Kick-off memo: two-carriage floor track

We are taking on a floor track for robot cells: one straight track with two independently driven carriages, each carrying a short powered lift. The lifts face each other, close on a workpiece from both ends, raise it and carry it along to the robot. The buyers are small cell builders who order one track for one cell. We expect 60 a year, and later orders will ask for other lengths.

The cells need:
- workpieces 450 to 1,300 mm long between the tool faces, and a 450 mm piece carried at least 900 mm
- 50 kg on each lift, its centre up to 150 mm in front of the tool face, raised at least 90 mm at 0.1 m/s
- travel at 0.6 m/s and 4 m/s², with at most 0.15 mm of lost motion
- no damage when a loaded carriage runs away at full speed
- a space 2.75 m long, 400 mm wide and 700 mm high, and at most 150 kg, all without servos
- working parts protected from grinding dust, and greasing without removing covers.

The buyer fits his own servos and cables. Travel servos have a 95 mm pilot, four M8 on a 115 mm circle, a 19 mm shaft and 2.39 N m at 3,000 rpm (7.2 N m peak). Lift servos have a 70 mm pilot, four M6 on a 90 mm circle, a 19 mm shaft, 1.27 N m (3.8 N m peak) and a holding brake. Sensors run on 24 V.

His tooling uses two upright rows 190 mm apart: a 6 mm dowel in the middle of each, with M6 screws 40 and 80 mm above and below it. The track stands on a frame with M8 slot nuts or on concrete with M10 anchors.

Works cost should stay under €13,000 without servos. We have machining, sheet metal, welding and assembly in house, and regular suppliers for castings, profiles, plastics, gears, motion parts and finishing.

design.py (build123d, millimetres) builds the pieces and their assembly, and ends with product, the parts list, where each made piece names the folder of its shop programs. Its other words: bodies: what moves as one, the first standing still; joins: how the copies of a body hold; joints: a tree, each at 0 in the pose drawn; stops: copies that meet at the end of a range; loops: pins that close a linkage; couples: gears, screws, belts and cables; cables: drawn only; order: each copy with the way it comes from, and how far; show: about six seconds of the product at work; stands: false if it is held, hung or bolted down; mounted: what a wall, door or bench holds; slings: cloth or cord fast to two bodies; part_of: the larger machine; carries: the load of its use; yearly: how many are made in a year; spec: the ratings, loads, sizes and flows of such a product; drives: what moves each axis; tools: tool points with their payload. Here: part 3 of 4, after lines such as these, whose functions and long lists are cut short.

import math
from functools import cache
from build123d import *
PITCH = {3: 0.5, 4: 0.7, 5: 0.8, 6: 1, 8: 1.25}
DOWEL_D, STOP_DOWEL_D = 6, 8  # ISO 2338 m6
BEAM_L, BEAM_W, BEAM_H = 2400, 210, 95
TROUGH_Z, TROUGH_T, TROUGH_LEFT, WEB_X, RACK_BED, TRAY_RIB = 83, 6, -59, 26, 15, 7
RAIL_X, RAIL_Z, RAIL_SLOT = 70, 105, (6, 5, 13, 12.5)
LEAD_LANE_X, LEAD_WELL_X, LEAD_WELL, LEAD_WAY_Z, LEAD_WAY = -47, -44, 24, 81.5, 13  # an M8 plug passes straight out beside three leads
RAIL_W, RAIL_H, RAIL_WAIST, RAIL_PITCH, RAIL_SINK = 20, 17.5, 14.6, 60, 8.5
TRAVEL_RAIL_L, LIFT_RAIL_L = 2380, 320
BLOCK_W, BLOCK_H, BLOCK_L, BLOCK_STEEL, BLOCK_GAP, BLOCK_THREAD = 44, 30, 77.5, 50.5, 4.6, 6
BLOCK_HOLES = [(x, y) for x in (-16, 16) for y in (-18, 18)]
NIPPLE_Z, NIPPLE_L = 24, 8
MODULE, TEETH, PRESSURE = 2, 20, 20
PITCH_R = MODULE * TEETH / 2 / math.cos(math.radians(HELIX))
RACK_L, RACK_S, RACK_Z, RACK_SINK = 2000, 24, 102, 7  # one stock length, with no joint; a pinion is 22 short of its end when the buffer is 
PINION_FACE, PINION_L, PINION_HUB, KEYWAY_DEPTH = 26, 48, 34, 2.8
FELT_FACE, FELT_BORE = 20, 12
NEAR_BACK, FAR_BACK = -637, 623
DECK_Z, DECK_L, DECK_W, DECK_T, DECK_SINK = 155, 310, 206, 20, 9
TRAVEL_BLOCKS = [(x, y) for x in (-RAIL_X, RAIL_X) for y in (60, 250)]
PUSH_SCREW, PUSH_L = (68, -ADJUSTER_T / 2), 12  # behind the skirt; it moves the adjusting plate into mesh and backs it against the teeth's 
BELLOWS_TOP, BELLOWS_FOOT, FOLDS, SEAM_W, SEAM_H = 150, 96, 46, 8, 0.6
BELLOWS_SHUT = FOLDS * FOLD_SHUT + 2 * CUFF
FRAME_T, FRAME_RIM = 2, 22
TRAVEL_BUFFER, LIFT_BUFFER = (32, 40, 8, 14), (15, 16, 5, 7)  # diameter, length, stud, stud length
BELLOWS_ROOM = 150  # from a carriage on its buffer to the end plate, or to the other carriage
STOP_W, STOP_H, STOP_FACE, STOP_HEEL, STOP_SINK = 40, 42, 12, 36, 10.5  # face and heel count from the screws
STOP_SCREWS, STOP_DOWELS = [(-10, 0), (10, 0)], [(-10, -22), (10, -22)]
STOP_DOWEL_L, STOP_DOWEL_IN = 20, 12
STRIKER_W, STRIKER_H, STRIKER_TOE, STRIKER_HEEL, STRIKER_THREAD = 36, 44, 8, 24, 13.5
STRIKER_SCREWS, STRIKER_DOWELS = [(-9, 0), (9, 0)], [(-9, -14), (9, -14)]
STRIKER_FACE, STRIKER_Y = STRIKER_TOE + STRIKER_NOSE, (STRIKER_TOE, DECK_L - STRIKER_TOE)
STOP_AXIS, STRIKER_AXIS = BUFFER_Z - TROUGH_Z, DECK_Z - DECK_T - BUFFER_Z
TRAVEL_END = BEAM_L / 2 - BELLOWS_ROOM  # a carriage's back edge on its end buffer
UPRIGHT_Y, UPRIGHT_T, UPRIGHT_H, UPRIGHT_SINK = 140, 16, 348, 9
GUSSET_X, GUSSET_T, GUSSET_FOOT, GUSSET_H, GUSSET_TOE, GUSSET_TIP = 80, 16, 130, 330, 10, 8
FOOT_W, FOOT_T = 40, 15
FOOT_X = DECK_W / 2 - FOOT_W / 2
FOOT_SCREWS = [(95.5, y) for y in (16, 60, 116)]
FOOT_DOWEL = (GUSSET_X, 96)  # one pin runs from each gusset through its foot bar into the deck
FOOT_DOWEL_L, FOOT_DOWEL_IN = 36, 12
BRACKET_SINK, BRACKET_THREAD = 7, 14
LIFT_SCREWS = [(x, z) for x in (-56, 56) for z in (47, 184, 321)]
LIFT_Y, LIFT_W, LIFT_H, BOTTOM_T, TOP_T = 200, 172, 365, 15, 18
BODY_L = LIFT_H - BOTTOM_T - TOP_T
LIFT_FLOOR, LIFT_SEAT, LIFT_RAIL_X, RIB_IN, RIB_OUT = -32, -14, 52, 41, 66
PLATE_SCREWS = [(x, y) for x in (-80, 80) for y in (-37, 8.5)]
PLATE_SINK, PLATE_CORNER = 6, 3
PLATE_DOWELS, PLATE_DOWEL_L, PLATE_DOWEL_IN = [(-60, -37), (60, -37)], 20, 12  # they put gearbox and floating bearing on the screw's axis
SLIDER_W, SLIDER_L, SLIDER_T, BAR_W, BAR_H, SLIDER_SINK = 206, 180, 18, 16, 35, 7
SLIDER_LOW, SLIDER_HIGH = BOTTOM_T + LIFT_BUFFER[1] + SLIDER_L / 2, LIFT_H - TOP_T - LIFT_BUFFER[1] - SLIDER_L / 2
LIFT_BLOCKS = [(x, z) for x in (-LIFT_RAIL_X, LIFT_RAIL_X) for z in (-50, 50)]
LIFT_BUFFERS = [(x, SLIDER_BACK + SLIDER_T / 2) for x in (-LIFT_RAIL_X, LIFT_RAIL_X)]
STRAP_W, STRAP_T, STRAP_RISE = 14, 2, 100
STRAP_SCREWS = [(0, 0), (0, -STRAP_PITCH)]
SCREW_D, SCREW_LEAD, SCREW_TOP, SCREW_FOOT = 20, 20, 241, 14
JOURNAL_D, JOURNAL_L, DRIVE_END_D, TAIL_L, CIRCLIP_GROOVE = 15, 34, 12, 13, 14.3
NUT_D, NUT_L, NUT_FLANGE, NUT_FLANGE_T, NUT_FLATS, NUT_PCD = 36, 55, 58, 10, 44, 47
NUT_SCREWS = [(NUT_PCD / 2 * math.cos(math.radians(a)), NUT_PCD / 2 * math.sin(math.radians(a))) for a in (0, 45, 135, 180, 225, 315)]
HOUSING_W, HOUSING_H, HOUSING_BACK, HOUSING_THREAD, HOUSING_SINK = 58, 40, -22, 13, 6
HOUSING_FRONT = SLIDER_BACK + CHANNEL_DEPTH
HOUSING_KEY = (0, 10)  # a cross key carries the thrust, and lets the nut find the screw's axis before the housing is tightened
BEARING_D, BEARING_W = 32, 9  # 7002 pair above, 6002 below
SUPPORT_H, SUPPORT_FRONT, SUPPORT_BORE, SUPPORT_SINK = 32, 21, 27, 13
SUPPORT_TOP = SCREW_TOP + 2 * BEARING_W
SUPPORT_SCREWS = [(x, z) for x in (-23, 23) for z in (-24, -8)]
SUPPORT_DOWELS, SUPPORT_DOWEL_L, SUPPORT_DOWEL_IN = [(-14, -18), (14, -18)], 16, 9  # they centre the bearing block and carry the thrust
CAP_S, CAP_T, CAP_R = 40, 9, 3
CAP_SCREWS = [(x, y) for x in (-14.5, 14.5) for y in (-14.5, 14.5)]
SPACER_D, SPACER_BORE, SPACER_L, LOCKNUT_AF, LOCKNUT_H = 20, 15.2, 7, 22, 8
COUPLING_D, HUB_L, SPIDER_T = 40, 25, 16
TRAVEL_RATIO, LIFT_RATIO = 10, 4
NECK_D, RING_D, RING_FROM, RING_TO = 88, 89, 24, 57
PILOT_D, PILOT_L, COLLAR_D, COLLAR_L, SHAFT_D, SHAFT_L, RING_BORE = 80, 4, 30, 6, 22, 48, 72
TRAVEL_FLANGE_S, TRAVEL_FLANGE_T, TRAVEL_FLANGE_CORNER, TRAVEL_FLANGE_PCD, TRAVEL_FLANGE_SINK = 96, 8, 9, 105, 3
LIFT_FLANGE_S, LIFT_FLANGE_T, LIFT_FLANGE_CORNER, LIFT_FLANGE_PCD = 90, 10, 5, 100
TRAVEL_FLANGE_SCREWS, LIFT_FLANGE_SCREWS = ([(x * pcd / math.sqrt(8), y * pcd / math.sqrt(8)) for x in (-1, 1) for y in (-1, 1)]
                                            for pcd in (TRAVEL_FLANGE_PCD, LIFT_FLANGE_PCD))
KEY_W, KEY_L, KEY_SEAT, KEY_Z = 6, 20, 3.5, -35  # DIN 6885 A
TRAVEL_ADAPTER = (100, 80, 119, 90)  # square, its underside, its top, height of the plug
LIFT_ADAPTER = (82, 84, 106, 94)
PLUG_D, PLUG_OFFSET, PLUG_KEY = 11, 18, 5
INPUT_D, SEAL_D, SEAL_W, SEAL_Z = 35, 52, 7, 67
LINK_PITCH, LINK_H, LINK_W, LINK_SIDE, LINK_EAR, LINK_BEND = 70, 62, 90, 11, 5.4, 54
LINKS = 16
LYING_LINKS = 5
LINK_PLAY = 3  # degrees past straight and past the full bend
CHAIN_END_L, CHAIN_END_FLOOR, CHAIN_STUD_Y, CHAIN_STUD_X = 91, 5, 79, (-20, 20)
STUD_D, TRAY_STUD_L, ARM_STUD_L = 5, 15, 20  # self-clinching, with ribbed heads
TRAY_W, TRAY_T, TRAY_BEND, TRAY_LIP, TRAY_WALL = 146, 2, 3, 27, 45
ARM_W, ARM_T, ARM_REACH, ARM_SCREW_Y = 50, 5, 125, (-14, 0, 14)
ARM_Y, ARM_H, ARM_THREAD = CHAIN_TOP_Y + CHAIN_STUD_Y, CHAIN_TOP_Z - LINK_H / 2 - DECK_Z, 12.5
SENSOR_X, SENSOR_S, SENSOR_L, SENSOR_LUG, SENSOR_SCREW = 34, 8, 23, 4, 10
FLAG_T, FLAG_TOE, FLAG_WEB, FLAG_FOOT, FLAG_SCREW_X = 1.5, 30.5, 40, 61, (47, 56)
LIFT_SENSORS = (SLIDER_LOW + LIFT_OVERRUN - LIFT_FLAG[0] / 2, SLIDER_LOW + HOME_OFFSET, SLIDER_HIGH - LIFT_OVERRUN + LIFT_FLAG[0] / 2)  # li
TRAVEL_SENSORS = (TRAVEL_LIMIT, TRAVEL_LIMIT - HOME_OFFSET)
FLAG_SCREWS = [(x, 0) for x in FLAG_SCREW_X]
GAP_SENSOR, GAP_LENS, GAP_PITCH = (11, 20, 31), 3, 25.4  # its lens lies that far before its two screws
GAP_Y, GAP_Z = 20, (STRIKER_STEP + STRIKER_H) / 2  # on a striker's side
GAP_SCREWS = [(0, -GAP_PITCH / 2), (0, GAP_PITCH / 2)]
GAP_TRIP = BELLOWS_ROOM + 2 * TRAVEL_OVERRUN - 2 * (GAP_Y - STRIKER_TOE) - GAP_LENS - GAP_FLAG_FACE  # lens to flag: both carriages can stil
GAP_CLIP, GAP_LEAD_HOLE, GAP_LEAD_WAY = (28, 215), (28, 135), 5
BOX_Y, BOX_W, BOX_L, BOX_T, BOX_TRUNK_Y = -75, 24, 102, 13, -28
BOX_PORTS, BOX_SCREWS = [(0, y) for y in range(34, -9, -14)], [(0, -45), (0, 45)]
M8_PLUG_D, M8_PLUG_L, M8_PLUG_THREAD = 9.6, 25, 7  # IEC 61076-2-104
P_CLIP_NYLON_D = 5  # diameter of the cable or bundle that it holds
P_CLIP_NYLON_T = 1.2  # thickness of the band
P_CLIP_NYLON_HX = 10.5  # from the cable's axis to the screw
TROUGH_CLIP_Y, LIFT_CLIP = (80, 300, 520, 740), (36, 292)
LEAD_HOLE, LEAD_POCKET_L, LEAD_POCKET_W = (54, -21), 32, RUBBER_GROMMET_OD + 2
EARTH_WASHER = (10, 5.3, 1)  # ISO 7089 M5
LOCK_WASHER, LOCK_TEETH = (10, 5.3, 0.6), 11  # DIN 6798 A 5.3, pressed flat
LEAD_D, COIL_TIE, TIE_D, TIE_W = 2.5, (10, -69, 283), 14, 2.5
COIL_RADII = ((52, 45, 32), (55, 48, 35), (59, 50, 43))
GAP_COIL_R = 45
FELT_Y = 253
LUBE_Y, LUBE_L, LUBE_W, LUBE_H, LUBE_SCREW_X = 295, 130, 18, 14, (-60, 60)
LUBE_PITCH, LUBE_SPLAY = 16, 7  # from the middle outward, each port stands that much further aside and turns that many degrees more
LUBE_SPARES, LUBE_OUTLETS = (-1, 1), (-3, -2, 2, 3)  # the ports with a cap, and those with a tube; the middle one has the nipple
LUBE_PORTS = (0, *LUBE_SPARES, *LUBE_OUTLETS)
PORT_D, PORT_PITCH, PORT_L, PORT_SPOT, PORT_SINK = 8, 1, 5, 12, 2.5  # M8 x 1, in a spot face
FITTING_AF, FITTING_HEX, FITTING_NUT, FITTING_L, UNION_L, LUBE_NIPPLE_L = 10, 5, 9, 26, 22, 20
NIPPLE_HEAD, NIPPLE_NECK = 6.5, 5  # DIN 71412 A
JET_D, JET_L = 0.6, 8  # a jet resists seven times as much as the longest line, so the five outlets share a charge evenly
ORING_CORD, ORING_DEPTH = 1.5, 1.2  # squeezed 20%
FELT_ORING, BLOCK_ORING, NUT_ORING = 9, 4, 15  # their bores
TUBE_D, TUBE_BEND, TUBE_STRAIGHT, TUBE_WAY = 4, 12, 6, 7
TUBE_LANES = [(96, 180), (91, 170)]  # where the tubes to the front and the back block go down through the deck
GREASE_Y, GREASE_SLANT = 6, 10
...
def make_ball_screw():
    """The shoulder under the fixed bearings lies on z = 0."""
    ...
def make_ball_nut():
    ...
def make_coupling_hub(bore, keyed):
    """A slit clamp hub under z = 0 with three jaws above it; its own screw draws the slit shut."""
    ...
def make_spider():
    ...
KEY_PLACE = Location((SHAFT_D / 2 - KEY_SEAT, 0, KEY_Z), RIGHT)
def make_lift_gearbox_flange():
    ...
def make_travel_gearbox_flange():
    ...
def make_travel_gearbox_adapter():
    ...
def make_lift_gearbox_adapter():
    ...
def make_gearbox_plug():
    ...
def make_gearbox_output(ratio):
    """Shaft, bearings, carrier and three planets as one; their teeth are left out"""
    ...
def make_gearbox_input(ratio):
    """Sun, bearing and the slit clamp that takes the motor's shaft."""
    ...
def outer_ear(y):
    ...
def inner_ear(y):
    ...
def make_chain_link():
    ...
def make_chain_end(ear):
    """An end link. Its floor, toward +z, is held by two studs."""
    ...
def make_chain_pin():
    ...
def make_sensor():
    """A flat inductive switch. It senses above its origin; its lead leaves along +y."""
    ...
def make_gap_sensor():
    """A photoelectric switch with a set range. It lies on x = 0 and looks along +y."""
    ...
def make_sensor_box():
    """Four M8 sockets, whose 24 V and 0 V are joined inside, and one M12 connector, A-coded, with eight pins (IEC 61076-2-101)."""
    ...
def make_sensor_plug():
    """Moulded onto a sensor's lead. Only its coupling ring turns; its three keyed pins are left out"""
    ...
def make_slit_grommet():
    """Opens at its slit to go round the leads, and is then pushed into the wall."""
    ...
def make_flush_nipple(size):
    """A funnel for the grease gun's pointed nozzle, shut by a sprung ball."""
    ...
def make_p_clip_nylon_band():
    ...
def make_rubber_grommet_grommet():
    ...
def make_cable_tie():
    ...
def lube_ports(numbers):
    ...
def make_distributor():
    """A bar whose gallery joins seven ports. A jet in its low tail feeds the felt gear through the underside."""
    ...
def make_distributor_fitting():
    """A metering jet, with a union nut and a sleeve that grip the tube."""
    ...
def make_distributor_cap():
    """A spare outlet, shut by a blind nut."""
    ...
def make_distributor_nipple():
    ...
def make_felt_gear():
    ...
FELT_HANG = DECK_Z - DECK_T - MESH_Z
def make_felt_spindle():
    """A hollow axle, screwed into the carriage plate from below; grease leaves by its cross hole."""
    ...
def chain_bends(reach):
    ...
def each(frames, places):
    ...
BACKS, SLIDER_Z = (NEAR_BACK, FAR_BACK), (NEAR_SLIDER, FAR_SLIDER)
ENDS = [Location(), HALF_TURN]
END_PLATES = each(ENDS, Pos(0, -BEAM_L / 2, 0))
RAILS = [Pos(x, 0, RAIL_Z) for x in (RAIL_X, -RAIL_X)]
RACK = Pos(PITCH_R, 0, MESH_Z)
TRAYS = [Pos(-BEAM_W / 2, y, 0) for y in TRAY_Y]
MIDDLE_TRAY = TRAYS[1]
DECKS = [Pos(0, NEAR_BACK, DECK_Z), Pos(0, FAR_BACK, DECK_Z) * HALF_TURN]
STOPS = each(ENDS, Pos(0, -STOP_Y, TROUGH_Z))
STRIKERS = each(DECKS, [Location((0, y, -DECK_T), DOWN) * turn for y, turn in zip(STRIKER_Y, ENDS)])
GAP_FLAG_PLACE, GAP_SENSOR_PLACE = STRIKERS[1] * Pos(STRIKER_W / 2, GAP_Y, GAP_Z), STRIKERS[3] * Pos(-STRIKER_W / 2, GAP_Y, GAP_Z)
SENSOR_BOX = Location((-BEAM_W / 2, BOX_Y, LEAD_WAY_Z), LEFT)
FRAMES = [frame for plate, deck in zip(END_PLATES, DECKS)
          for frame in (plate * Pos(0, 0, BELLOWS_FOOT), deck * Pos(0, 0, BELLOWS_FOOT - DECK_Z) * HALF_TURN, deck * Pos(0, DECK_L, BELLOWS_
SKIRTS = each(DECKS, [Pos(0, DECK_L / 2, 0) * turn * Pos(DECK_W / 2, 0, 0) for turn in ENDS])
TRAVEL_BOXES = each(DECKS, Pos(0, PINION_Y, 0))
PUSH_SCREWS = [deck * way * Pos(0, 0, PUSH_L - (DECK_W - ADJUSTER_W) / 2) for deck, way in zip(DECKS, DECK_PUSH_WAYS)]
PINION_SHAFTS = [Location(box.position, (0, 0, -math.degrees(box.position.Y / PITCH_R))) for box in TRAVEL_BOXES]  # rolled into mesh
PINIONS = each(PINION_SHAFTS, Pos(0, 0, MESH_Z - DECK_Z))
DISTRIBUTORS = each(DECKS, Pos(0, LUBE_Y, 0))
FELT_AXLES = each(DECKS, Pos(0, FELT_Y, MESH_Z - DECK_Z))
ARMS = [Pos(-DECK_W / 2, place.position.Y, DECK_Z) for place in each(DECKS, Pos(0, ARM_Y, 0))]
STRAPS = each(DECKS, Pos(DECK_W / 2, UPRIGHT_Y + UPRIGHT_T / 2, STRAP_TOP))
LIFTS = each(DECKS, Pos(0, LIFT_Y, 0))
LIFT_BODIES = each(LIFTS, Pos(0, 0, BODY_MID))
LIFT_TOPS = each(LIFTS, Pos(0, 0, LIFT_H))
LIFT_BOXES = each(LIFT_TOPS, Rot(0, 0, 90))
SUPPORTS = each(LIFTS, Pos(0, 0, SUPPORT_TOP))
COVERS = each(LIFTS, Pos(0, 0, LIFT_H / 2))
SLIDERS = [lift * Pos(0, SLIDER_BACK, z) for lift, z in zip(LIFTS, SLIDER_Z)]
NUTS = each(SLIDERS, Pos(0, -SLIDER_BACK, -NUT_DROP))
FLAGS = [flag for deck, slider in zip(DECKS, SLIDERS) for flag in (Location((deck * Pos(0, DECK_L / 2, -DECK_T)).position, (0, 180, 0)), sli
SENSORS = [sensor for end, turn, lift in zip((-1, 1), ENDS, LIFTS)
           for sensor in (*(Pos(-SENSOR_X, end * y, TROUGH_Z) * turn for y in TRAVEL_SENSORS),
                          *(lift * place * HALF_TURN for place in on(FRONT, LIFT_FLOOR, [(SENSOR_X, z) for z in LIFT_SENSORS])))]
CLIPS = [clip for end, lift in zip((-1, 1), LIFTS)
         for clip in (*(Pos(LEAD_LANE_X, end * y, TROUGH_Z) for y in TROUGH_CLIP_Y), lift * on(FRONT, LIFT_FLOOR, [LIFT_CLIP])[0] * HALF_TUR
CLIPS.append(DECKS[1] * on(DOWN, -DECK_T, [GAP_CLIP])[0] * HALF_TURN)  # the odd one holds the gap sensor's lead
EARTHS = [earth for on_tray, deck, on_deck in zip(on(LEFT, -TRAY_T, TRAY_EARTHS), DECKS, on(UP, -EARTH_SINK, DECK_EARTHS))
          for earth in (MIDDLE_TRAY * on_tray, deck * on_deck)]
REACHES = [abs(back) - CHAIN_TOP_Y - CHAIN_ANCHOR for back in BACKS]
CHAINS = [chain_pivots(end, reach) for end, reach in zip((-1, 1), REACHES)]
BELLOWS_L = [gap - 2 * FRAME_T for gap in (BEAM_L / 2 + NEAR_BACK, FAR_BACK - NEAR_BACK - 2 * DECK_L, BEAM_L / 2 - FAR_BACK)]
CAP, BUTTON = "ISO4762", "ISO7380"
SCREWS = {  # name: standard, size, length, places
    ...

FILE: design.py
    "Foot screw": (CAP, 6, 20, each(DECKS, on(UP, FOOT_T - BRACKET_SINK, both_sides(FOOT_SCREWS)))),
    "Gusset foot screw": (CAP, 6, 20, each(DECKS, on(DOWN, BRACKET_SINK, both_sides(FOOT_GUSSET_SCREWS)))),
    "Gusset back screw": (CAP, 6, 20, each(DECKS, on(FRONT, UPRIGHT_Y + UPRIGHT_T - BRACKET_SINK, UPRIGHT_GUSSET_SCREWS))),
    "Upright screw": (CAP, 8, 20, each(DECKS, on(BACK, UPRIGHT_Y + UPRIGHT_SINK, LIFT_SCREWS))),
    "Lock strap screw": (BUTTON, 4, 8, each(STRAPS, on(RIGHT, STRAP_T, STRAP_SCREWS))),
    "Chain bracket screw": (BUTTON, 5, 16, each(ARMS, on(LEFT, -ARM_T, ARM_SCREWS))),
    "Distributor screw": (CAP, 4, 20, each(DECKS, on(UP, LUBE_H, DECK_LUBE_SCREWS))),
    "Lift rail screw": (CAP, 5, 20, each(LIFT_BODIES, on(FRONT, LIFT_SEAT + RAIL_H - RAIL_SINK, BODY_RAIL_SCREWS))),
    "Top plate screw": (CAP, 5, 20, each(LIFT_TOPS, on(UP, -PLATE_SINK, PLATE_SCREWS))),
    "Bottom plate screw": (CAP, 5, 20, each(LIFTS, on(DOWN, PLATE_SINK, PLATE_SCREWS))),
    "Bearing block screw": (CAP, 5, 50, each(SUPPORTS, on(FRONT, SUPPORT_FRONT - SUPPORT_SINK, SUPPORT_SCREWS))),
    "Bearing cap screw": (CAP, 4, 16, each(SUPPORTS, on(UP, CAP_T, CAP_SCREWS))),
    "Lift gearbox screw": (CAP, 6, 20, each(LIFT_TOPS, on(UP, LIFT_FLANGE_T, LIFT_FLANGE_SCREWS))),
    "Cover screw": (BUTTON, 4, 10, each(COVERS, COVER_HOLES)),
    "Slider screw": (CAP, 5, 16, each(SLIDERS, on(FRONT, SLIDER_T - SLIDER_SINK, block_holes(LIFT_BLOCKS)))),
    "Nut housing screw": (CAP, 5, 16, each(SLIDERS, on(FRONT, SLIDER_T - HOUSING_SINK, SLIDER_HOUSING_SCREWS))),
    "Nut flange screw": (CAP, 6, 20, each(NUTS, on(DOWN, -NUT_FLANGE_T, NUT_SCREWS))),
    "Sensor screw": (CAP, 3, 10, each(SENSORS, Pos(0, SENSOR_SCREW, SENSOR_LUG))),
    "Clip screw": (BUTTON, 4, 8, each(CLIPS, Pos(P_CLIP_NYLON_HX, 0, 2 * P_CLIP_NYLON_T + 0.2))),
    "Earth screw": (BUTTON, 5, 16, each(EARTHS, Pos(0, 0, EARTH_WASHER[2] + LOCK_WASHER[2]))),
    "Flag screw": (CAP, 3, 8, each(FLAGS, on(UP, FLAG_T, FLAG_SCREWS))),
    "Gap flag screw": (CAP, 3, 8, each([GAP_FLAG_PLACE], on(RIGHT, FLAG_T, GAP_SCREWS))),
    "Gap sensor screw": (CAP, 3, 16, each([GAP_SENSOR_PLACE], on(LEFT, -GAP_SENSOR[0], GAP_SCREWS))),
    "Sensor box screw": (CAP, 4, 20, each([SENSOR_BOX], on(UP, BOX_T, BOX_SCREWS))),
}


def screws(name):
    *kind, places = SCREWS[name]
    return [place * make_screw(*kind) for place in places]


def placed(piece, places):
    return [place * piece for place in places]


def plug_place(square, underside, top, plug):
    return Location((-PLUG_OFFSET, -square / 2, plug), BACK)


if __name__ == "__main__":
    gearbox_plug, stop_dowel = make_gearbox_plug(), make_dowel(STOP_DOWEL_D, STOP_DOWEL_L)
    ring_gear = make_ring(RING_D, RING_BORE, RING_TO - RING_FROM)
    input_seal = make_ring(SEAL_D, INPUT_D - 1.6, SEAL_W)  # its lip presses on the input hub
    inner_ring, outer_ring = make_ring(20.4, JOURNAL_D, BEARING_W), make_ring(BEARING_D, 20.5, BEARING_W)
    fixed_bearings = each(SUPPORTS, [Pos(0, 0, -2 * BEARING_W), Pos(0, 0, -BEARING_W)])
    floating_bearings = each(LIFTS, Pos(0, 0, SCREW_FOOT - BEARING_W))
    plate_dowels = on(DOWN, PLATE_DOWEL_IN - BODY_L / 2, PLATE_DOWELS) + on(UP, BODY_L / 2 - PLATE_DOWEL_IN, PLATE_DOWELS)
    nipples = {size: each(SLIDERS, [mouth * Pos(0, 0, -FLUSH_NIPPLE_SINK) for mouth, _ in ways]) for size, ways in GREASE_WAYS.items()}
    spiders = each(LIFT_BOXES, Pos(0, 0, -SHAFT_L - SPIDER_T))
    chain_ends = [[Location(chain[0].position, chain[-1].orientation) for chain in CHAINS], [chain[-1] for chain in CHAINS]]
    assembly = Compound(children=[
        Location() * make_beam(),  # Beam-1
        *placed(make_rail_strip(), each(RAILS, [Pos(0, y, -RAIL_SLOT[1]) for y in (-BEAM_L / 4, BEAM_L / 4)])),  # Rail strip
        *placed(make_rail(TRAVEL_RAIL_L), RAILS),  # Travel rail
        RACK * make_rack(),  # Rack-1
        *placed(make_end_plate(), END_PLATES),  # End plate
        *placed(make_stop_block(), STOPS),  # Stop block
        *placed(stop_dowel, each(STOPS, on(DOWN, STOP_DOWEL_IN, STOP_DOWELS))),  # Stop dowel
        *placed(make_striker(), STRIKERS),  # Striker
        *placed(stop_dowel, each(STRIKERS, on(DOWN, STOP_DOWEL_IN, STRIKER_DOWELS))),  # Striker dowel
        *placed(make_buffer(*TRAVEL_BUFFER), each(STOPS, on(FRONT, STOP_FACE, [(0, STOP_AXIS)])) + each(STRIKERS[1:2], STRIKER_STUD)),  # Travel buffer
        *placed(make_bellows_frame(), FRAMES),  # Bellows frame
        FRAMES[0] * Pos(0, FRAME_T, 0) * make_bellows(BELLOWS_L[0]),  # Near bellows-1
        FRAMES[2] * Pos(0, FRAME_T, 0) * make_bellows(BELLOWS_L[1]),  # Middle bellows-1
        FRAMES[3] * Pos(0, FRAME_T, 0) * make_bellows(BELLOWS_L[2]),  # Far bellows-1
        *placed(make_chain_tray(), TRAYS[::2]),  # Chain tray
        MIDDLE_TRAY * make_middle_chain_tray(),  # Middle chain tray-1
        SENSOR_BOX * make_sensor_box(),  # Sensor box-1
        *placed(make_sensor_plug(), each([SENSOR_BOX], on(UP, BOX_T, BOX_PORTS))),  # Sensor plug
        GAP_SENSOR_PLACE * make_gap_sensor(),  # Gap sensor-1
        GAP_FLAG_PLACE * make_gap_flag(),  # Gap flag-1
        *placed(make_sensor(), SENSORS),  # Sensor
        *placed(make_travel_flag(), FLAGS[::2]),  # Travel flag
        *placed(make_lift_flag(), FLAGS[1::2]),  # Lift flag
        *placed(make_p_clip_nylon_band(), CLIPS),  # Lead clip
        Location((-BEAM_W / 2, 0, LEAD_WAY_Z), LEFT) * make_slit_grommet(),  # Beam grommet-1
        *placed(make_rubber_grommet_grommet(), each(LIFT_TOPS, Pos(*LEAD_HOLE))),  # Lift grommet
        *placed(make_ring(*EARTH_WASHER), EARTHS),  # Earth washer
        *placed(make_lock_washer(), each(EARTHS, Pos(0, 0, EARTH_WASHER[2]))),  # Earth lock washer
        *placed(make_cable_tie(), each(LIFTS, Location(COIL_TIE, RIGHT))),  # Cable tie

        *placed(make_guide_block(top_fed=False), each(DECKS, [Pos(x, y, RAIL_Z - DECK_Z) * ENDS[y > DECK_L / 2] for x, y in TRAVEL_BLOCKS])),  # Travel block
        *placed(make_carriage_plate(), DECKS),  # Carriage plate
        *placed(make_skirt(), SKIRTS),  # Skirt
        *placed(make_adjusting_plate(), TRAVEL_BOXES),  # Adjusting plate
        *placed(make_set_screw(5, PUSH_L), PUSH_SCREWS),  # Push screw
        *placed(make_travel_gearbox_flange(), TRAVEL_BOXES),  # Travel gearbox flange
        *placed(ring_gear, each(TRAVEL_BOXES, Pos(0, 0, RING_FROM))),  # Travel gearbox ring
        *placed(make_travel_gearbox_adapter(), TRAVEL_BOXES),  # Travel gearbox adapter
        *placed(gearbox_plug, each(TRAVEL_BOXES, plug_place(*TRAVEL_ADAPTER))),  # Travel gearbox plug
        *placed(input_seal, each(TRAVEL_BOXES, Pos(0, 0, SEAL_Z))),  # Travel gearbox seal
        *placed(make_gearbox_input(TRAVEL_RATIO), TRAVEL_BOXES),  # Travel gearbox input
        *placed(make_gearbox_output(TRAVEL_RATIO), PINION_SHAFTS),  # Travel gearbox output

        *placed(make_key(), each([shaft for pair in zip(PINION_SHAFTS, LIFT_BOXES) for shaft in pair], KEY_PLACE)),  # Key
        *placed(make_pinion(), PINIONS),  # Pinion
        *placed(make_pinion_washer(), each(PINIONS, on(DOWN, -PINION_FACE / 2, [(0, 0)]))),  # Pinion washer
        *placed(make_felt_spindle(), FELT_AXLES),  # Felt spindle
        *placed(make_felt_gear(), [Location(axle.position, (0, 0, -math.degrees(axle.position.Y / PITCH_R))) for axle in FELT_AXLES]),  # Felt gear
        *placed(make_distributor(), DISTRIBUTORS),  # Distributor
        *placed(make_distributor_fitting(), each(DISTRIBUTORS, lube_ports(LUBE_OUTLETS))),  # Distributor fitting
        *placed(make_distributor_cap(), each(DISTRIBUTORS, lube_ports(LUBE_SPARES))),  # Distributor cap
        *placed(make_distributor_nipple(), each(DISTRIBUTORS, lube_ports([0]))),  # Distributor nipple
        *placed(make_o_ring(FELT_ORING), each(DECKS, Pos(0, FELT_Y, -ORING_DEPTH / 2))),  # Distributor seal

        *placed(make_left_foot_bar(), each(DECKS, Pos(-FOOT_X, 0, 0))),  # Left foot bar
        *placed(make_right_foot_bar(), each(DECKS, Pos(FOOT_X, 0, 0))),  # Right foot bar
        *placed(make_dowel(DOWEL_D, FOOT_DOWEL_L), each(DECKS, on(DOWN, FOOT_T + FOOT_DOWEL_IN, both_sides([FOOT_DOWEL])))),  # Foot dowel
        *placed(make_gusset(), each(DECKS, on(UP, FOOT_T, both_sides([(GUSSET_X, UPRIGHT_Y)])))),  # Gusset
        *placed(make_upright(), each(DECKS, Pos(0, UPRIGHT_Y, 0))),  # Upright
        *placed(make_lock_strap(), STRAPS),  # Lock strap

        *placed(make_lift_body(), LIFT_BODIES),  # Lift body
        *placed(make_dowel(DOWEL_D, PLATE_DOWEL_L), each(LIFT_BODIES, plate_dowels)),  # Plate dowel
        *placed(make_rail(LIFT_RAIL_L), each(LIFT_BODIES, on(FRONT, LIFT_SEAT, both_sides([(LIFT_RAIL_X, 0)])))),  # Lift rail
        *placed(make_guide_block(top_fed=True), each(SLIDERS, [Location((x, -BLOCK_H, z), FRONT) * ENDS[z < 0] for x, z in LIFT_BLOCKS])),  # Lift block
        *placed(make_slider(), SLIDERS),  # Slider
        *placed(make_nut_housing(), NUTS),  # Nut housing
        *placed(make_key(), each(NUTS, on(FRONT, HOUSING_FRONT - KEY_W / 2, [HOUSING_KEY]))),  # Housing key
        *placed(make_o_ring(NUT_ORING), each(NUTS, on(FRONT, HOUSING_FRONT - ORING_DEPTH / 2, NUT_SEAL))),  # Housing seal
        *placed(make_o_ring(BLOCK_ORING), each(SLIDERS, on(FRONT, -ORING_DEPTH / 2, BLOCK_PORTS))),  # Block seal
        *placed(make_flush_nipple(6), nipples[6]),  # Block nipple
        *placed(make_flush_nipple(8), nipples[8]),  # Housing nipple
        *placed(make_ball_nut(), NUTS),  # Ball nut
        *placed(make_ball_screw(), each(LIFTS, Pos(0, 0, SCREW_TOP))),  # Ball screw
        *placed(make_bearing_block(), SUPPORTS),  # Bearing block
        *placed(make_dowel(DOWEL_D, SUPPORT_DOWEL_L), each(SUPPORTS, on(BACK, LIFT_FLOOR + SUPPORT_DOWEL_IN, SUPPORT_DOWELS))),  # Bearing block dowel
        *placed(inner_ring, fixed_bearings),  # Fixed bearing inner
        *placed(outer_ring, fixed_bearings),  # Fixed bearing outer
        *placed(make_bearing_cap(), SUPPORTS),  # Bearing cap
        *placed(make_bearing_spacer(), SUPPORTS),  # Bearing spacer
        *placed(make_hex_nut(JOURNAL_D, LOCKNUT_AF, LOCKNUT_H), each(SUPPORTS, Pos(0, 0, SPACER_L))),  # Locknut
        *placed(inner_ring, floating_bearings),  # Floating bearing inner
        *placed(outer_ring, floating_bearings),  # Floating bearing outer
        *placed(make_circlip(), each(floating_bearings, Pos(0, 0, -1))),  # Circlip
        *placed(make_coupling_hub(DRIVE_END_D, keyed=False), spiders),  # Lower coupling hub
        *placed(make_spider(), spiders),  # Coupling spider
        *placed(make_coupling_hub(SHAFT_D, keyed=True), each(spiders, on(DOWN, SPIDER_T, [(0, 0)]))),  # Upper coupling hub
        *placed(make_bottom_plate(), LIFTS),  # Bottom plate
        *placed(make_top_plate(), LIFT_TOPS),  # Top plate
        *placed(make_buffer(*LIFT_BUFFER), each(LIFTS, on(UP, BOTTOM_T, LIFT_BUFFERS) + on(DOWN, LIFT_H - TOP_T, LIFT_BUFFERS))),  # Lift buffer
        *placed(make_lift_cover(), COVERS),  # Lift cover
        *placed(make_lift_gearbox_flange(), LIFT_BOXES),  # Lift gearbox flange
        *placed(ring_gear, each(LIFT_BOXES, Pos(0, 0, RING_FROM))),  # Lift gearbox ring
        *placed(make_lift_gearbox_adapter(), LIFT_BOXES),  # Lift gearbox adapter
        *placed(gearbox_plug, each(LIFT_BOXES, plug_place(*LIFT_ADAPTER))),  # Lift gearbox plug
        *placed(input_seal, each(LIFT_BOXES, Pos(0, 0, SEAL_Z))),  # Lift gearbox seal
        *placed(make_gearbox_input(LIFT_RATIO), LIFT_BOXES),  # Lift gearbox input
        *placed(make_gearbox_output(LIFT_RATIO), LIFT_BOXES),  # Lift gearbox output

        *placed(make_chain_bracket(), ARMS),  # Chain bracket
        *placed(make_chain_end(inner_ear), chain_ends[0]),  # Chain fixed end
        *placed(make_chain_link(), [place for chain in CHAINS for place in chain[:-1]]),  # Chain link
        *placed(make_chain_end(outer_ear), chain_ends[1]),  # Chain moving end
        *placed(make_chain_pin(), each(CHAINS[0] + CHAINS[1], on(LEFT, -LINK_W / 2, [(0, 0)]) + on(RIGHT, LINK_W / 2, [(0, 0)]))),  # Chain pin
        *placed(make_pin(STUD_D, TRAY_STUD_L), each([MIDDLE_TRAY], on(UP, 0, TRAY_STUDS))),  # Tray stud
        *placed(make_pin(STUD_D, ARM_STUD_L), each(ARMS, on(UP, ARM_H - ARM_T, ARM_STUDS))),  # Bracket stud
        *placed(make_insert_nut(), each([MIDDLE_TRAY], on(UP, TRAY_T + CHAIN_END_FLOOR, TRAY_STUDS))),  # Tray nut
        *placed(make_insert_nut(), each(ARMS, on(UP, ARM_H + CHAIN_END_FLOOR, ARM_STUDS))),  # Bracket nut

        *screws("Rail screw"),  # Rail screw
        *screws("Rack screw"),  # Rack screw
        *screws("End plate screw"),  # End plate screw
        *screws("Stop screw"),  # Stop screw
        *screws("Striker screw"),  # Striker screw
        *screws("Tray screw"),  # Tray screw
        *screws("End frame screw"),  # End frame screw
        *screws("Carriage frame screw"),  # Carriage frame screw
        *screws("Skirt screw"),  # Skirt screw
        *screws("Carriage screw"),  # Carriage screw
        *screws("Adjusting screw"),  # Adjusting screw
        *screws("Travel gearbox screw"),  # Travel gearbox screw
        *screws("Pinion screw"),  # Pinion screw
        *screws("Foot screw"),  # Foot screw
        *screws("Gusset foot screw"),  # Gusset foot screw
        *screws("Gusset back screw"),  # Gusset back screw
        *screws("Upright screw"),  # Upright screw
        *screws("Lock strap screw"),  # Lock strap screw
        *screws("Chain bracket screw"),  # Chain bracket screw
        *screws("Distributor screw"),  # Distributor screw
        *screws("Lift rail screw"),  # Lift rail screw
        *screws("Top plate screw"),  # Top plate screw
        *screws("Bottom plate screw"),  # Bottom plate screw
        *screws("Bearing block screw"),  # Bearing block screw
        *screws("Bearing cap screw"),  # Bearing cap screw
        *screws("Lift gearbox screw"),  # Lift gearbox screw
        *screws("Cover screw"),  # Cover screw
        *screws("Slider screw"),  # Slider screw
        *screws("Nut housing screw"),  # Nut housing screw
        *screws("Nut flange screw"),  # Nut flange screw
        *screws("Sensor screw"),  # Sensor screw
        *screws("Flag screw"),  # Flag screw
        *screws("Gap flag screw"),  # Gap flag screw
        *screws("Gap sensor screw"),  # Gap sensor screw
        *screws("Sensor box screw"),  # Sensor box screw
        *screws("Clip screw"),  # Clip screw
        *screws("Earth screw"),  # Earth screw
    ])


# ======== Pieces

def made(name, material, finish):
    return {name: {"folder": name.lower().replace(" ", "_"), "material": material, "finish": finish}}


def bought(name, material, finish, grams, *threads):
    return {"bought": name, "material": material, "finish": finish, "grams": grams, **({"threads": list(threads)} if threads else {})}


def spot(place, x=0, y=0, z=0):
    return [round(v, 3) for v in (place * Pos(x, y, z)).position]


def thread(male, size, start, length, pitch=None):
    return {"male": male, "d": size, "pitch": pitch or PITCH[size], "from": list(start), "to": [start[0], start[1], start[2] + length]}


def guide(name, length):
    unit = f"profile rail and carriage 20, standard, {length} long, 17.8 kN"
    return {f"{name} rail": bought(unit, "bearing steel", "ground steel", round(2.21 * length)),
            f"{name} block": bought(unit, "bearing steel", "ground steel", 300, *(thread(False, 5, (x, y, BLOCK_H), -BLOCK_THREAD) for x, y in BLOCK_HOLES))}


def gearbox(name, ratio, servo, adapter_grams):
    unit = f"planetary gearbox, frame 90, {ratio}:1, 5 arcmin, for {servo} mm servos"
    return {f"{name} gearbox flange": bought(unit, "aluminium", "aluminium", 340),
            f"{name} gearbox ring": bought(unit, "alloy steel", "blackened steel", 560),
            f"{name} gearbox adapter": bought(unit, "aluminium", "aluminium", adapter_grams),
            f"{name} gearbox plug": bought(unit, "PP", "black plastic", 1),
            f"{name} gearbox seal": bought(unit, "rubber NBR", "black rubber", 12),
            f"{name} gearbox input": bought(unit, "alloy steel", "bright steel", 350),
            f"{name} gearbox output": bought(unit, "alloy steel", "bright steel", 1150, thread(False, 8, (0, 0, -SHAFT_L), 19))}


SILVER = "anodised aluminium"
CHAIN = "cable chain 45 x 68 inside, pitch 70, R75, open, with end links"
COUPLING = "backlash-free jaw coupling 40 x 66, clamp hubs 12 and 22, 17 N m"
BALL_SCREW = f"ball screw and nut {SCREW_D} x {SCREW_LEAD}, C7, thread {SCREW_TOP - SCREW_FOOT} long, ends machined"
FELT_GEAR = "felt lubricating gear, module 2, 20 teeth, left hand, on its axle"
DISTRIBUTOR = "grease distributor, aluminium bar with brass nipple and 4 mm tube fittings, five metered outlets, two more capped"
WAY_COVER = f"folded way cover 210 x 54, {FOLDS} folds, {BELLOWS_SHUT:g} shut, PU-coated polyester, hook-and-loop cuffs"
FIXED_BEARING = "angular contact ball bearing 7002 2RZ, 15 x 32 x 9, sealed both sides, greased for life, paired"
PIECES = {
    **{k: v for name in ("Beam", "Lift body", "Lift cover") for k, v in made(name, "aluminium 6063-T6", SILVER).items()},
    **{k: v for name in ("End plate", "Stop block", "Striker", "Carriage plate", "Left foot bar", "Right foot bar", "Gusset", "Upright", "Top plate",
                         "Bottom plate", "Slider", "Nut housing", "Bearing block", "Bearing cap") for k, v in made(name, "aluminium 6061-T6", SILVER).items()},
    **made("Rail strip", "mild steel S235", "zinc steel"),
    **made("Pinion washer", "steel C45", "blackened steel"),
    **made("Bearing spacer", "steel C45", "blackened steel"),
    **made("Adjusting plate", "mild steel S235", "zinc steel"),
    **made("Skirt", "stainless steel 304", "stainless steel"),
    **made("Bellows frame", "steel DC01", "black paint"),
    **{k: v for name in ("Chain tray", "Middle chain tray") for k, v in made(name, "steel DC01", "#f2f1e6 paint").items()},
    **made("Chain bracket", "mild steel S235", "zinc steel"),
    **made("Travel flag", "steel DC01", "zinc steel"),
    **made("Lift flag", "steel DC01", "zinc steel"),
    **made("Gap flag", "steel DC01", "zinc steel"),
    **made("Lock strap", "steel DC01", "#c4201c paint"),
    **guide("Travel", TRAVEL_RAIL_L), **guide("Lift", LIFT_RAIL_L),
    **gearbox("Travel", TRAVEL_RATIO, 100, 900), **gearbox("Lift", LIFT_RATIO, 80, 520),
    **{f"{name} bellows": bought(f"{WAY_COVER}, {name.lower()} span", "fabric", "black fabric", 250) for name in ("Near", "Middle", "Far")},
    "Rack": bought(f"helical rack, module {MODULE}, right hand, {RACK_S} x {RACK_S} x {RACK_L}, hardened, flanks ground to DIN grade 6, drilled", "steel C45", "ground steel", 8200),
    "Pinion": bought(f"helical pinion, module {MODULE}, {TEETH} teeth, left hand, bore {SHAFT_D} H6 with keyway, case-hardened, flanks ground to DIN grade 6",
                     "case-hardening steel 16MnCr5", "ground steel", 295),
    "Ball screw": bought(BALL_SCREW, "bearing steel", "bright steel", 620, thread(True, JOURNAL_D, (0, 0, JOURNAL_L), -12, 1)),
    "Ball nut": bought(BALL_SCREW, "bearing steel", "grey steel", 340),
    "Fixed bearing inner": bought(FIXED_BEARING, "bearing steel", "ground steel", 10),
    "Fixed bearing outer": bought(FIXED_BEARING, "bearing steel", "ground steel", 22),
    "Floating bearing inner": {"bought": "BEARING 6002"},
    "Floating bearing outer": {"bought": "BEARING 6002"},
    "Locknut": bought("bearing locknut M15 x 1, self-locking", "steel C45", "blackened steel", 15, thread(False, JOURNAL_D, (0, 0, 0), LOCKNUT_H, 1)),
    "Circlip": bought("shaft circlip DIN 471 15 x 1, groove 14.3 x 1.1", "spring steel", "blackened spring steel", 0.7),
    "Lower coupling hub": bought(COUPLING, "aluminium", "aluminium", 85),
    "Upper coupling hub": bought(COUPLING, "aluminium", "aluminium", 65),
    "Coupling spider": bought(COUPLING, "TPU", "red plastic", 11),
    **{name: bought("parallel key DIN6885 A 6 x 6 x 20, steel C45", "steel C45", "bright steel", 5.3) for name in ("Key", "Housing key")},
    "Travel buffer": bought("polyurethane buffer 32 x 40, 90 Shore A, 0.6 kN/mm, M8 stud", "TPU", "black rubber", 55, thread(True, 8, (0, 0, 0), -TRAVEL_BUFFER[3])),
    "Lift buffer": bought("polyurethane buffer 15 x 16, 92 Shore A, M5 stud", "TPU", "black rubber", 5, thread(True, 5, (0, 0, 0), -LIFT_BUFFER[3])),
    "Chain link": bought(CHAIN, "PA6-GF30", "black plastic", 110),
    "Chain fixed end": bought(CHAIN, "PA6-GF30", "black plastic", 120),
    "Chain moving end": bought(CHAIN, "PA6-GF30", "black plastic", 120),
    "Chain pin": bought(CHAIN, "acetal (POM)", "#f08a12 plastic", 3),
    "Sensor": bought("flat inductive sensor 8 x 8 x 23, 2.5 mm, PNP, 24 V 15 mA, with lead", "PBT", "black plastic", 3),
    "Gap sensor": bought(f"photoelectric sensor 11 x 20 x 31, background suppression, 300 mm set to {GAP_TRIP:g}, PNP, 24 V 30 mA, with lead", "PBT", "black plastic", 12),
    "Sensor box": bought("passive sensor distribution box, four M8 sockets, M12 A connector with 8 contacts, 30 V 2 A", "PBT", "black plastic", 60,
                         *(thread(False, 8, (x, y, BOX_T), -M8_PLUG_THREAD - 2, 1) for x, y in BOX_PORTS)),
    "Sensor plug": bought("moulded cable plug M8 A, 3 pins, straight, 60 V 3 A", "brass", "black plastic", 5, thread(True, 8, (0, 0, 0), -M8_PLUG_THREAD, 1)),
    "Lead clip": {**bought("nylon P-clip 5 mm, 10 wide, M4, black", "PA6", "black plastic", 0.6), "flexible": True},
    "Lift grommet": bought("rubber grommet for a 12 mm hole, 12 x 8, 3 mm panel", "rubber", "black rubber", 1.03),
    "Beam grommet": bought("slit push-in rubber grommet for a 13 mm hole, 6 mm bore", "rubber", "black rubber", 1.5),
    "Earth washer": {"bought": "ISO7089 M5"},
    "Earth lock washer": bought("serrated lock washer DIN 6798 A 5.3", "spring steel", "zinc steel", 0.3),
    **{f"{name} seal": {"bought": f"ORING {bore}x{ORING_CORD}"} for name, bore in (("Distributor", FELT_ORING), ("Block", BLOCK_ORING), ("Housing", NUT_ORING))},
    **{f"{name} nipple": bought(f"flush grease nipple M{size}, funnel type, slotted", "steel", "zinc steel", grams, thread(True, size, (0, 0, 0), -FLUSH_NIPPLE_L))
       for name, size, grams in (("Block", 6, 1.2), ("Housing", 8, 2.3))},
    "Cable tie": bought("nylon cable tie 2.5 wide, drawn up to 14 across and trimmed", "PA6", "white plastic", 0.2),
    "Distributor": bought(DISTRIBUTOR, "aluminium", "aluminium", 85,
                          *({"male": False, "d": PORT_D, "pitch": PORT_PITCH, "from": spot(port), "to": spot(port, z=-PORT_L - 1)} for port in lube_ports(LUBE_PORTS))),
    **{f"Distributor {part}": bought(DISTRIBUTOR, "brass", "brass", grams, thread(True, PORT_D, (0, 0, 0), -PORT_L, PORT_PITCH))
       for part, grams in (("fitting", 16), ("cap", 16), ("nipple", 11))},
    "Felt gear": bought(FELT_GEAR, "felt", "grey felt", 10),
    "Felt spindle": bought(FELT_GEAR, "steel C45", "zinc steel", 38, thread(True, 8, (0, 0, FELT_HANG), 12)),
    **{f"{name} dowel": {"bought": f"ISO2338 {STOP_DOWEL_D}x{STOP_DOWEL_L}"} for name in ("Stop", "Striker")},
    **{f"{name} dowel": {"bought": f"ISO2338 {DOWEL_D}x{length}"}
       for name, length in (("Foot", FOOT_DOWEL_L), ("Plate", PLATE_DOWEL_L), ("Bearing block", SUPPORT_DOWEL_L))},
    "Push screw": {"bought": f"ISO4026 M5x{PUSH_L}"},  # with medium threadlocker
    "Tray stud": {"bought": f"STUD M5x{TRAY_STUD_L}"},
    "Bracket stud": {"bought": f"STUD M5x{ARM_STUD_L}"},
    "Tray nut": {"bought": "ISO7040 M5"},
    "Bracket nut": {"bought": "ISO7040 M5"},
    # Screws are of class 8.8. The earth screws have serrated washers; the others go in with medium threadlocker, as do buffers, nipples and felt spindles.
    **{name: {"bought": f"{standard} M{size}x{length}", "finish": "zinc steel"} for name, (standard, size, length, _) in SCREWS.items()},
}

# ======== Copies, bodies and joints

SIDES = ("near", "far")
PER_SIDE = {"Rail strip": 2, "Stop dowel": 2, "Striker": 2, "Striker dowel": 4, "Bellows frame": 3, "Sensor": 5, "Sensor plug": 2, "Lead clip": 5,
            "Earth washer": 2, "Earth lock washer": 2, "Travel block": 4, "Plate dowel": 4, "Bearing block dowel": 2, "Block seal": 4, "Block nipple": 4,
            "Skirt": 2, "Key": 2, "Foot dowel": 2, "Gusset": 2, "Lift rail": 2, "Lift block": 4, "Fixed bearing inner": 2, "Fixed bearing outer": 2,
            "Lift buffer": 4, "Chain link": LINKS, "Chain pin": 2 * LINKS + 2, "Tray stud": 2, "Bracket stud": 2, "Tray nut": 2, "Bracket nut": 2,
            "Distributor fitting": len(LUBE_OUTLETS), "Distributor cap": len(LUBE_SPARES),
            **{name: len(screw[-1]) // 2 for name, screw in SCREWS.items()}}
GEARBOX_CASE = ("flange", "ring", "adapter", "plug", "seal")
DISTRIBUTOR_PARTS = ("Distributor", "Distributor fitting", "Distributor cap", "Distributor nipple")
CLOSING = FAR_BACK - NEAR_BACK - 2 * DECK_L - BELLOWS_ROOM
MIDDLE_BUFFER = "Travel buffer-3"
GAP_PARTS = (["Gap flag-1", "Gap flag screw-1", "Gap flag screw-2"], ["Gap sensor-1", "Gap sensor screw-1", "Gap sensor screw-2"])
GAP_CLIP_PARTS = [f"Lead clip-{len(CLIPS)}", f"Clip screw-{len(CLIPS)}"]


def copies(side, *names):
    """That side's copies of these pieces."""
    return [f"{name}-{side * PER_SIDE.get(name, 1) + k + 1}" for name in names for k in range(PER_SIDE.get(name, 1))]


def link_body(side, k):
    return f"{SIDES[side]} chain link {k + 1}" if k >= LYING_LINKS else "beam"


def bodies(side):
    def of(*names):
        return copies(side, *names)

    name, pins = SIDES[side], of("Chain pin")
    return {
        f"{name} carriage": [
            *of("Carriage plate", "Travel block", "Carriage screw", "Skirt", "Skirt screw", "Carriage frame screw", "Adjusting plate", "Adjusting screw",
                "Push screw", "Travel gearbox screw", "Felt spindle", *DISTRIBUTOR_PARTS, "Distributor screw", "Left foot bar", "Right foot bar", "Foot dowel", "Foot screw",
                "Gusset", "Gusset foot screw", "Gusset back screw", "Upright", "Upright screw", "Lock strap", "Lock strap screw",
                "Chain bracket", "Chain bracket screw", "Bracket stud",
                "Bracket nut", "Chain moving end", "Lift body", "Lift rail", "Lift rail screw", "Bearing block", "Bearing block screw", "Fixed bearing outer",
                "Bearing cap", "Bearing cap screw", "Floating bearing outer", "Bottom plate", "Bottom plate screw", "Top plate", "Top plate screw",
                "Lift buffer", "Lift cover", "Cover screw", "Cable tie", "Lift gearbox screw", *(f"{axis} gearbox {part}" for axis in ("Travel", "Lift") for part in GEARBOX_CASE)),
            *of("Striker", "Striker screw", "Striker dowel", "Plate dowel", "Bearing block dowel"), *GAP_PARTS[side],
            *of("Bellows frame")[1:], *of("Sensor")[2:], *of("Sensor screw")[2:],
            *of("Travel flag", "Lift grommet", "Distributor seal"), *of("Flag screw")[:2], *pins[-2:],
            *(of(last)[-1] for last in ("Lead clip", "Clip screw", "Earth washer", "Earth lock washer", "Earth screw")),
            *(["Far bellows-1", *GAP_CLIP_PARTS] if side else ["Near bellows-1", "Middle bellows-1", MIDDLE_BUFFER])],
        f"{name} pinion": [*of("Pinion", "Travel gearbox output", "Pinion washer", "Pinion screw"), of("Key")[0]],
        f"{name} travel input": of("Travel gearbox input"),
        f"{name} felt gear": of("Felt gear"),
        f"{name} slider": [*of("Slider", "Lift block", "Slider screw", "Nut housing", "Nut housing screw", "Ball nut", "Nut flange screw"),
                           *of("Housing key", "Housing seal", "Housing nipple", "Block seal", "Block nipple", "Lift flag"), *of("Flag screw")[2:]],
        f"{name} screw": [*of("Ball screw", "Fixed bearing inner", "Bearing spacer", "Locknut", "Floating bearing inner", "Circlip", "Lower coupling hub",
                              "Coupling spider", "Upper coupling hub", "Lift gearbox output"), of("Key")[1]],
        f"{name} lift input": of("Lift gearbox input"),
        **{link_body(side, k): [of("Chain link")[k], *pins[2 * k:2 * k + 2]] for k in range(LYING_LINKS, LINKS)},
    }


def axes(side):
    """Travel counts toward the middle of the beam."""
    name, carriage = SIDES[side], f"{SIDES[side]} carriage"
    return [
        # The range is the 900 and more that a carriage has while the other stays where it stands; with the other parked at its end it has 1,330
        {"name": f"{name} travel", "type": "slide", "on": "beam", "moves": carriage, "at": spot(DECKS[side], y=DECK_L / 2, z=-DECK_T),
         "axis": [0, 1 - 2 * side, 0], "range": [abs(BACKS[side]) - TRAVEL_END, CLOSING]},
        # A lift is held by the buyer's servo and its brake, which are not part of the track. Until they are fitted the lock strap keeps the slider on its lower buffers:
        # the empty slider asks 0.03 N m of the gearbox's input and stands on its drag, but a load would run it down onto the buffers.
        {"name": f"{name} lift", "type": "slide", "on": carriage, "moves": f"{name} slider", "at": spot(SLIDERS[side]), "axis": [0, 0, 1],
         "range": [SLIDER_LOW - SLIDER_Z[side], SLIDER_HIGH - SLIDER_Z[side]]},
    ]


def shafts(side):
    name = SIDES[side]
    places = {"pinion": spot(TRAVEL_BOXES[side], z=TRAVEL_FLANGE_T), "travel input": spot(TRAVEL_BOXES[side], z=SEAL_Z), "felt gear": spot(FELT_AXLES[side]),
              "screw": spot(SUPPORTS[side], z=-BEARING_W), "lift input": spot(LIFT_BOXES[side], z=SEAL_Z)}
    return [{"name": f"{name} {shaft}", "type": "hinge", "on": f"{name} carriage", "moves": f"{name} {shaft}", "at": at, "axis": [0, 0, 1]} for shaft, at in places.items()]


def chain_joints(side):
    """The first link that moves can only rise, for it lies on the tray."""
    bends = chain_bends(REACHES[side])
    return [{"name": link_body(side, k), "type": "hinge", "on": link_body(side, k - 1), "moves": link_body(side, k), "at": spot(CHAINS[side][k]),
             "axis": [2 * side - 1, 0, 0], "range": [round(-LINK_PLAY * (k > LYING_LINKS) - bends[k], 1), round(LINK_BEND + LINK_PLAY - bends[k], 1)], "limp": True}
            for k in range(LYING_LINKS, LINKS)]


def stops(side):
    travel, lift = axes(side)
    buffers, slider = copies(side, "Lift buffer"), copies(side, "Slider")[0]
    return [{"joint": travel["name"], "at": travel["range"][0], "between": [copies(side, "Striker")[0], *copies(side, "Travel buffer")]},
            {"joint": travel["name"], "at": travel["range"][1], "between": [MIDDLE_BUFFER, copies(1, "Striker")[1]]},
            {"joint": lift["name"], "at": lift["range"][0], "between": [slider, buffers[0]]},
            {"joint": lift["name"], "at": lift["range"][1], "between": [slider, buffers[2]]}]


def couples(side):
    name, roll = SIDES[side], (2 * side - 1) * math.degrees(1 / PITCH_R)
    return [{"follows": f"{name} pinion", "drive": f"{name} travel", "ratio": roll, "between": [*copies(side, "Pinion"), "Rack-1"]},
            {"follows": f"{name} felt gear", "drive": f"{name} travel", "ratio": roll, "between": [*copies(side, "Felt gear"), "Rack-1"]},
            {"follows": f"{name} travel input", "drive": f"{name} pinion", "ratio": TRAVEL_RATIO, "unit": True,
             "between": copies(side, "Travel gearbox input", "Travel gearbox output")},
            {"follows": f"{name} screw", "drive": f"{name} lift", "ratio": -360 / SCREW_LEAD, "unit": True, "between": copies(side, "Ball screw", "Ball nut")},
            {"follows": f"{name} lift input", "drive": f"{name} screw", "ratio": LIFT_RATIO, "unit": True,
             "between": copies(side, "Lift gearbox input", "Lift gearbox output")}]


def joins(side):
    def of(*names):
        return copies(side, *names)

    frames, bellows = of("Bellows frame"), f"{SIDES[side].title()} bellows-1"
    return [*([dowel, *of("Stop block"), "press"] for dowel in of("Stop dowel")),
            *([dowel, of("Striker")[k // 2], "press"] for k, dowel in enumerate(of("Striker dowel"))),
            *([dowel, gusset, "press"] for dowel, gusset in zip(of("Foot dowel"), of("Gusset"))),
            *([dowel, *of("Lift body"), "press"] for dowel in of("Plate dowel")),
            *([dowel, *of("Bearing block"), "press"] for dowel in of("Bearing block dowel")),
            *([stud, "Middle chain tray-1", "press"] for stud in of("Tray stud")),
            *([stud, *of("Chain bracket"), "press"] for stud in of("Bracket stud")),
            [*of("Lower coupling hub", "Ball screw"), "clamp"], [*of("Upper coupling hub", "Lift gearbox output"), "clamp"],
            [*of("Circlip", "Ball screw"), "snap"], [*of("Lift grommet", "Top plate"), "snap"],
            # Hook tape is glued to each frame, and the cuff peels off it for service; the tape is drawn as part of the cuff
            [bellows, frames[0], "glue"], [bellows, frames[1], "glue"], ["Middle bellows-1", frames[2], "glue"]]


# ======== Leads and tubes

CLIP_AXIS = P_CLIP_NYLON_T + P_CLIP_NYLON_D / 2


def run(body, frame, diameter, finish, points):
    """Each point is a place and the direction there, in that frame."""
    turn = Location((0, 0, 0), frame.orientation)
    return {"d": diameter, "finish": finish, "through": [[body, spot(frame, *at), spot(turn, *way)] for at, way in points]}


def coil(radii, lane):
    """A lead's spare turns, which hang from the tie."""
    (tie_x, tie_y, tie_z), half, points = COIL_TIE, len(radii) / 2, []
    for turn, radius in enumerate(radii):
        for step in range(6):
            angle, sunk = math.radians(60 * step), (turn + step / 6 - half) * (LEAD_D + 0.1)
            points.append(((tie_x - radius * math.sin(angle), tie_y - lane, tie_z - sunk - radius * (1 - math.cos(angle))), (-math.cos(angle), 0, -math.sin(angle))))
    return points + [((tie_x, tie_y - lane, tie_z - half * (LEAD_D + 0.1)), (-1, 0, 0))]


def lift_lead(side, k):
    """From a lift's sensor up beside the rail's rib, through the top plate, and down the upright into the tied coil."""
    start, lane = LIFT_SENSORS[k] + SENSOR_L - SENSOR_S / 2, (k - 1) * (LEAD_D + 0.3)
    rise, top, (hole_x, hole_y) = (0, 0, 1), LIFT_H - TOP_T, LEAD_HOLE
    points = [((SENSOR_X, LIFT_FLOOR + SENSOR_S / 2, start), rise)]
    if k < 2:
        points += [((RIB_IN - 1.5, LIFT_FLOOR + 4.5 + lane, z), rise) for z in (start + 20, SUPPORT_TOP + 10)]
    u, v = (0.55 * LEAD_D * share(math.radians(120 * k - 60)) for share in (math.cos, math.sin))  # its place in the bundle
    points += [((LIFT_CLIP[0] + u, LIFT_FLOOR + CLIP_AXIS + v, LIFT_CLIP[1] + z), rise) for z in (-6, 6)]
    points += [((hole_x - 17 + u, hole_y + v, top - 6), rise), ((hole_x - 9 + u, hole_y + v, top + 5 - u), (1, 0, 0.5)),
               ((hole_x + u, hole_y + v, LIFT_H - 3), rise), ((hole_x - 1, hole_y - 14, LIFT_H + 9 + lane), (0, -1, 0)),
               ((hole_x - 6, COIL_TIE[1] - lane, top - 8), (-0.1, 0, -1))]
    return run(f"{SIDES[side]} carriage", LIFTS[side], LEAD_D, "black rubber", points + coil(COIL_RADII[k], lane))


def gap_lead():
    """From the gap sensor back under the far deck, up through it behind the upright, and into the tied coil."""
    (x, hole), under, back, rise, lane = GAP_LEAD_HOLE, -DECK_T - CLIP_AXIS, (0, -1, 0), (0, 0, 1), -2 * (LEAD_D + 0.3)
    start = (STRIKER_W / 2 + GAP_SENSOR[0] / 2, STRIKER_Y[1] + GAP_Y + GAP_LENS - GAP_SENSOR[1], GAP_PITCH / 2 - DECK_T - GAP_Z)
    points = [(start, back), ((x, start[1] - 28, under), back), ((x, hole + 32, under), back), ((x, hole + 9, -DECK_T - 9), back), ((x, hole, -DECK_T), rise),
              ((x, hole, 120), rise), ((COIL_TIE[0] + GAP_COIL_R, LIFT_Y + COIL_TIE[1] - lane, COIL_TIE[2] - GAP_COIL_R), rise)]
    points = [((x, y - LIFT_Y, z), way) for (x, y, z), way in points]
    return run("far carriage", LIFTS[1], LEAD_D, "black rubber", points + coil([GAP_COIL_R - 2 * LEAD_D], lane))


def travel_lead(side, k):
    """From a sensor along the trough to the middle of the beam, straight out through its side, and round into its plug."""
    end, x, floor = 2 * side - 1, LEAD_LANE_X + (k - 0.5) * LEAD_D, TROUGH_Z + CLIP_AXIS
    start, inward, out = TRAVEL_SENSORS[k] - SENSOR_L + SENSOR_S / 2, (0, -end, 0), (-1, 0, 0)
    y, z = end * LEAD_D / 2, LEAD_WAY_Z + (k - 0.5) * LEAD_D  # its place in the bundle
    port, tail = BOX_Y + BOX_PORTS[2 * side + k][1], -BEAM_W / 2 - BOX_T - M8_PLUG_L
    return run("beam", Location(), LEAD_D, "black rubber", [
        ((-SENSOR_X, end * start, TROUGH_Z + SENSOR_S / 2), inward), ((x, end * (start - 45), floor), inward), ((x, end * 40, floor), inward),
        ((x, end * 12, floor - 2), (0, -end, -0.2)), ((TROUGH_LEFT, y, z), out), ((tail, y, z), out),
        ((tail - 12 - 3 * side, y - 12, z), (0, -1, 0)), ((tail - 12 - 3 * side, port + 12, z), (0, -1, 0)), ((tail, port, LEAD_WAY_Z), (1, 0, 0))])

def grease_tube(side, hand, k):
    """From its fitting in a loop over the deck's edge, back past the lift's foot, down through the carriage plate and into a block's port."""
    (lane, hole), outlet, level, port_z, way = TUBE_LANES[k], LUBE_OUTLETS[2 + k], LUBE_H / 2, RAIL_Z + NIPPLE_Z - DECK_Z, 1 - 2 * k
    fitting, splay = Pos(0, LUBE_Y, 0) * lube_ports([outlet])[0], math.radians(outlet * LUBE_SPLAY)
    start, out, back, down = spot(fitting, z=FITTING_L + TUBE_STRAIGHT), (math.sin(splay), math.cos(splay), 0), (0, -1, 0), (0, 0, -1)
    radius = (lane - start[0]) / (1 + math.cos(splay))
    middle, port = start[1] - radius * math.sin(splay), TRAVEL_BLOCKS[1 - k][1] - way * (BLOCK_L / 2 + NIPPLE_L)
    under = [((lane - 4.5, hole - 11, port_z), (-0.4, -1, 0))] if k else [((lane - 11, hole + 4.5, port_z), (-1, 0.4, 0)), ((RAIL_X, port - 5, port_z), (0, 1, 0))]
    points = [(spot(fitting, z=FITTING_L), out), (start, out), ((lane - radius, middle + radius, level), (1, 0, 0)), ((lane, middle, level), back),
              ((lane, hole + TUBE_BEND, level), back), ((lane, hole, level - TUBE_BEND), down), ((lane, hole, port_z + TUBE_BEND), down),
              *under, ((RAIL_X, port, port_z), (0, way, 0))]
    return run(f"{SIDES[side]} carriage", DECKS[side], TUBE_D, "#e6e6e0 plastic", [((hand * x, y, z), (hand * u, v, w)) for (x, y, z), (u, v, w) in points])


def grease_flows():
    """From a nipple to the felt gear, to a lift block and to the ball nut, each with its narrowest bore."""
    to_block, to_nut = (spot(SLIDERS[0] * ways[0][0], z=-FLUSH_NIPPLE_L) for ways in GREASE_WAYS.values())
    x, z = BLOCK_PORTS[0]
    ways = [(spot(DISTRIBUTORS[0] * lube_ports([0])[0], z=LUBE_NIPPLE_L - NIPPLE_NECK), spot(FELT_AXLES[0], x=FELT_BORE / 3), JET_D),
            (to_block, spot(SLIDERS[0], x, -GREASE_Y, z), FLUSH_NIPPLE_BORE), (to_nut, spot(NUTS[0], x=-NUT_D / 3, z=HOUSING_H / 2), 1)]
    return [{"of": "grease", "bar": 10, "in": start, "out": end, "bore": bore} for start, end, bore in ways]


# ======== Order of assembly

ABOVE, BELOW = [0, 0, 1], [0, 0, -1]
EARTH_POINT = ("Earth washer", "Earth lock washer", "Earth screw")


def put(names, way=None, travel=60):
    return {"put": names, "from": way, "travel": travel} if way else {"put": names}


def built_aside(name, steps, **way):
    return [{"group": name, "steps": steps}, {"put": [f"@{name}"], **way}]


def comes(way, travel):
    return {"from": way, "travel": travel}


def beam_steps():
    def every(name):
        return copies(0, name) + copies(1, name)

    return [put(["Beam-1"]), put(every("Rail strip")[::2], [0, -1, 0], BEAM_L / 2), put(every("Rail strip")[1::2], [0, 1, 0], BEAM_L / 2),
            put(every("Travel rail"), ABOVE), put(every("Rail screw"), ABOVE), put(["Rack-1"], ABOVE),
            put(every("Rack screw"), ABOVE), put(["Sensor box-1"], [-1, 0, 0]), put(every("Sensor box screw"), [-1, 0, 0])]
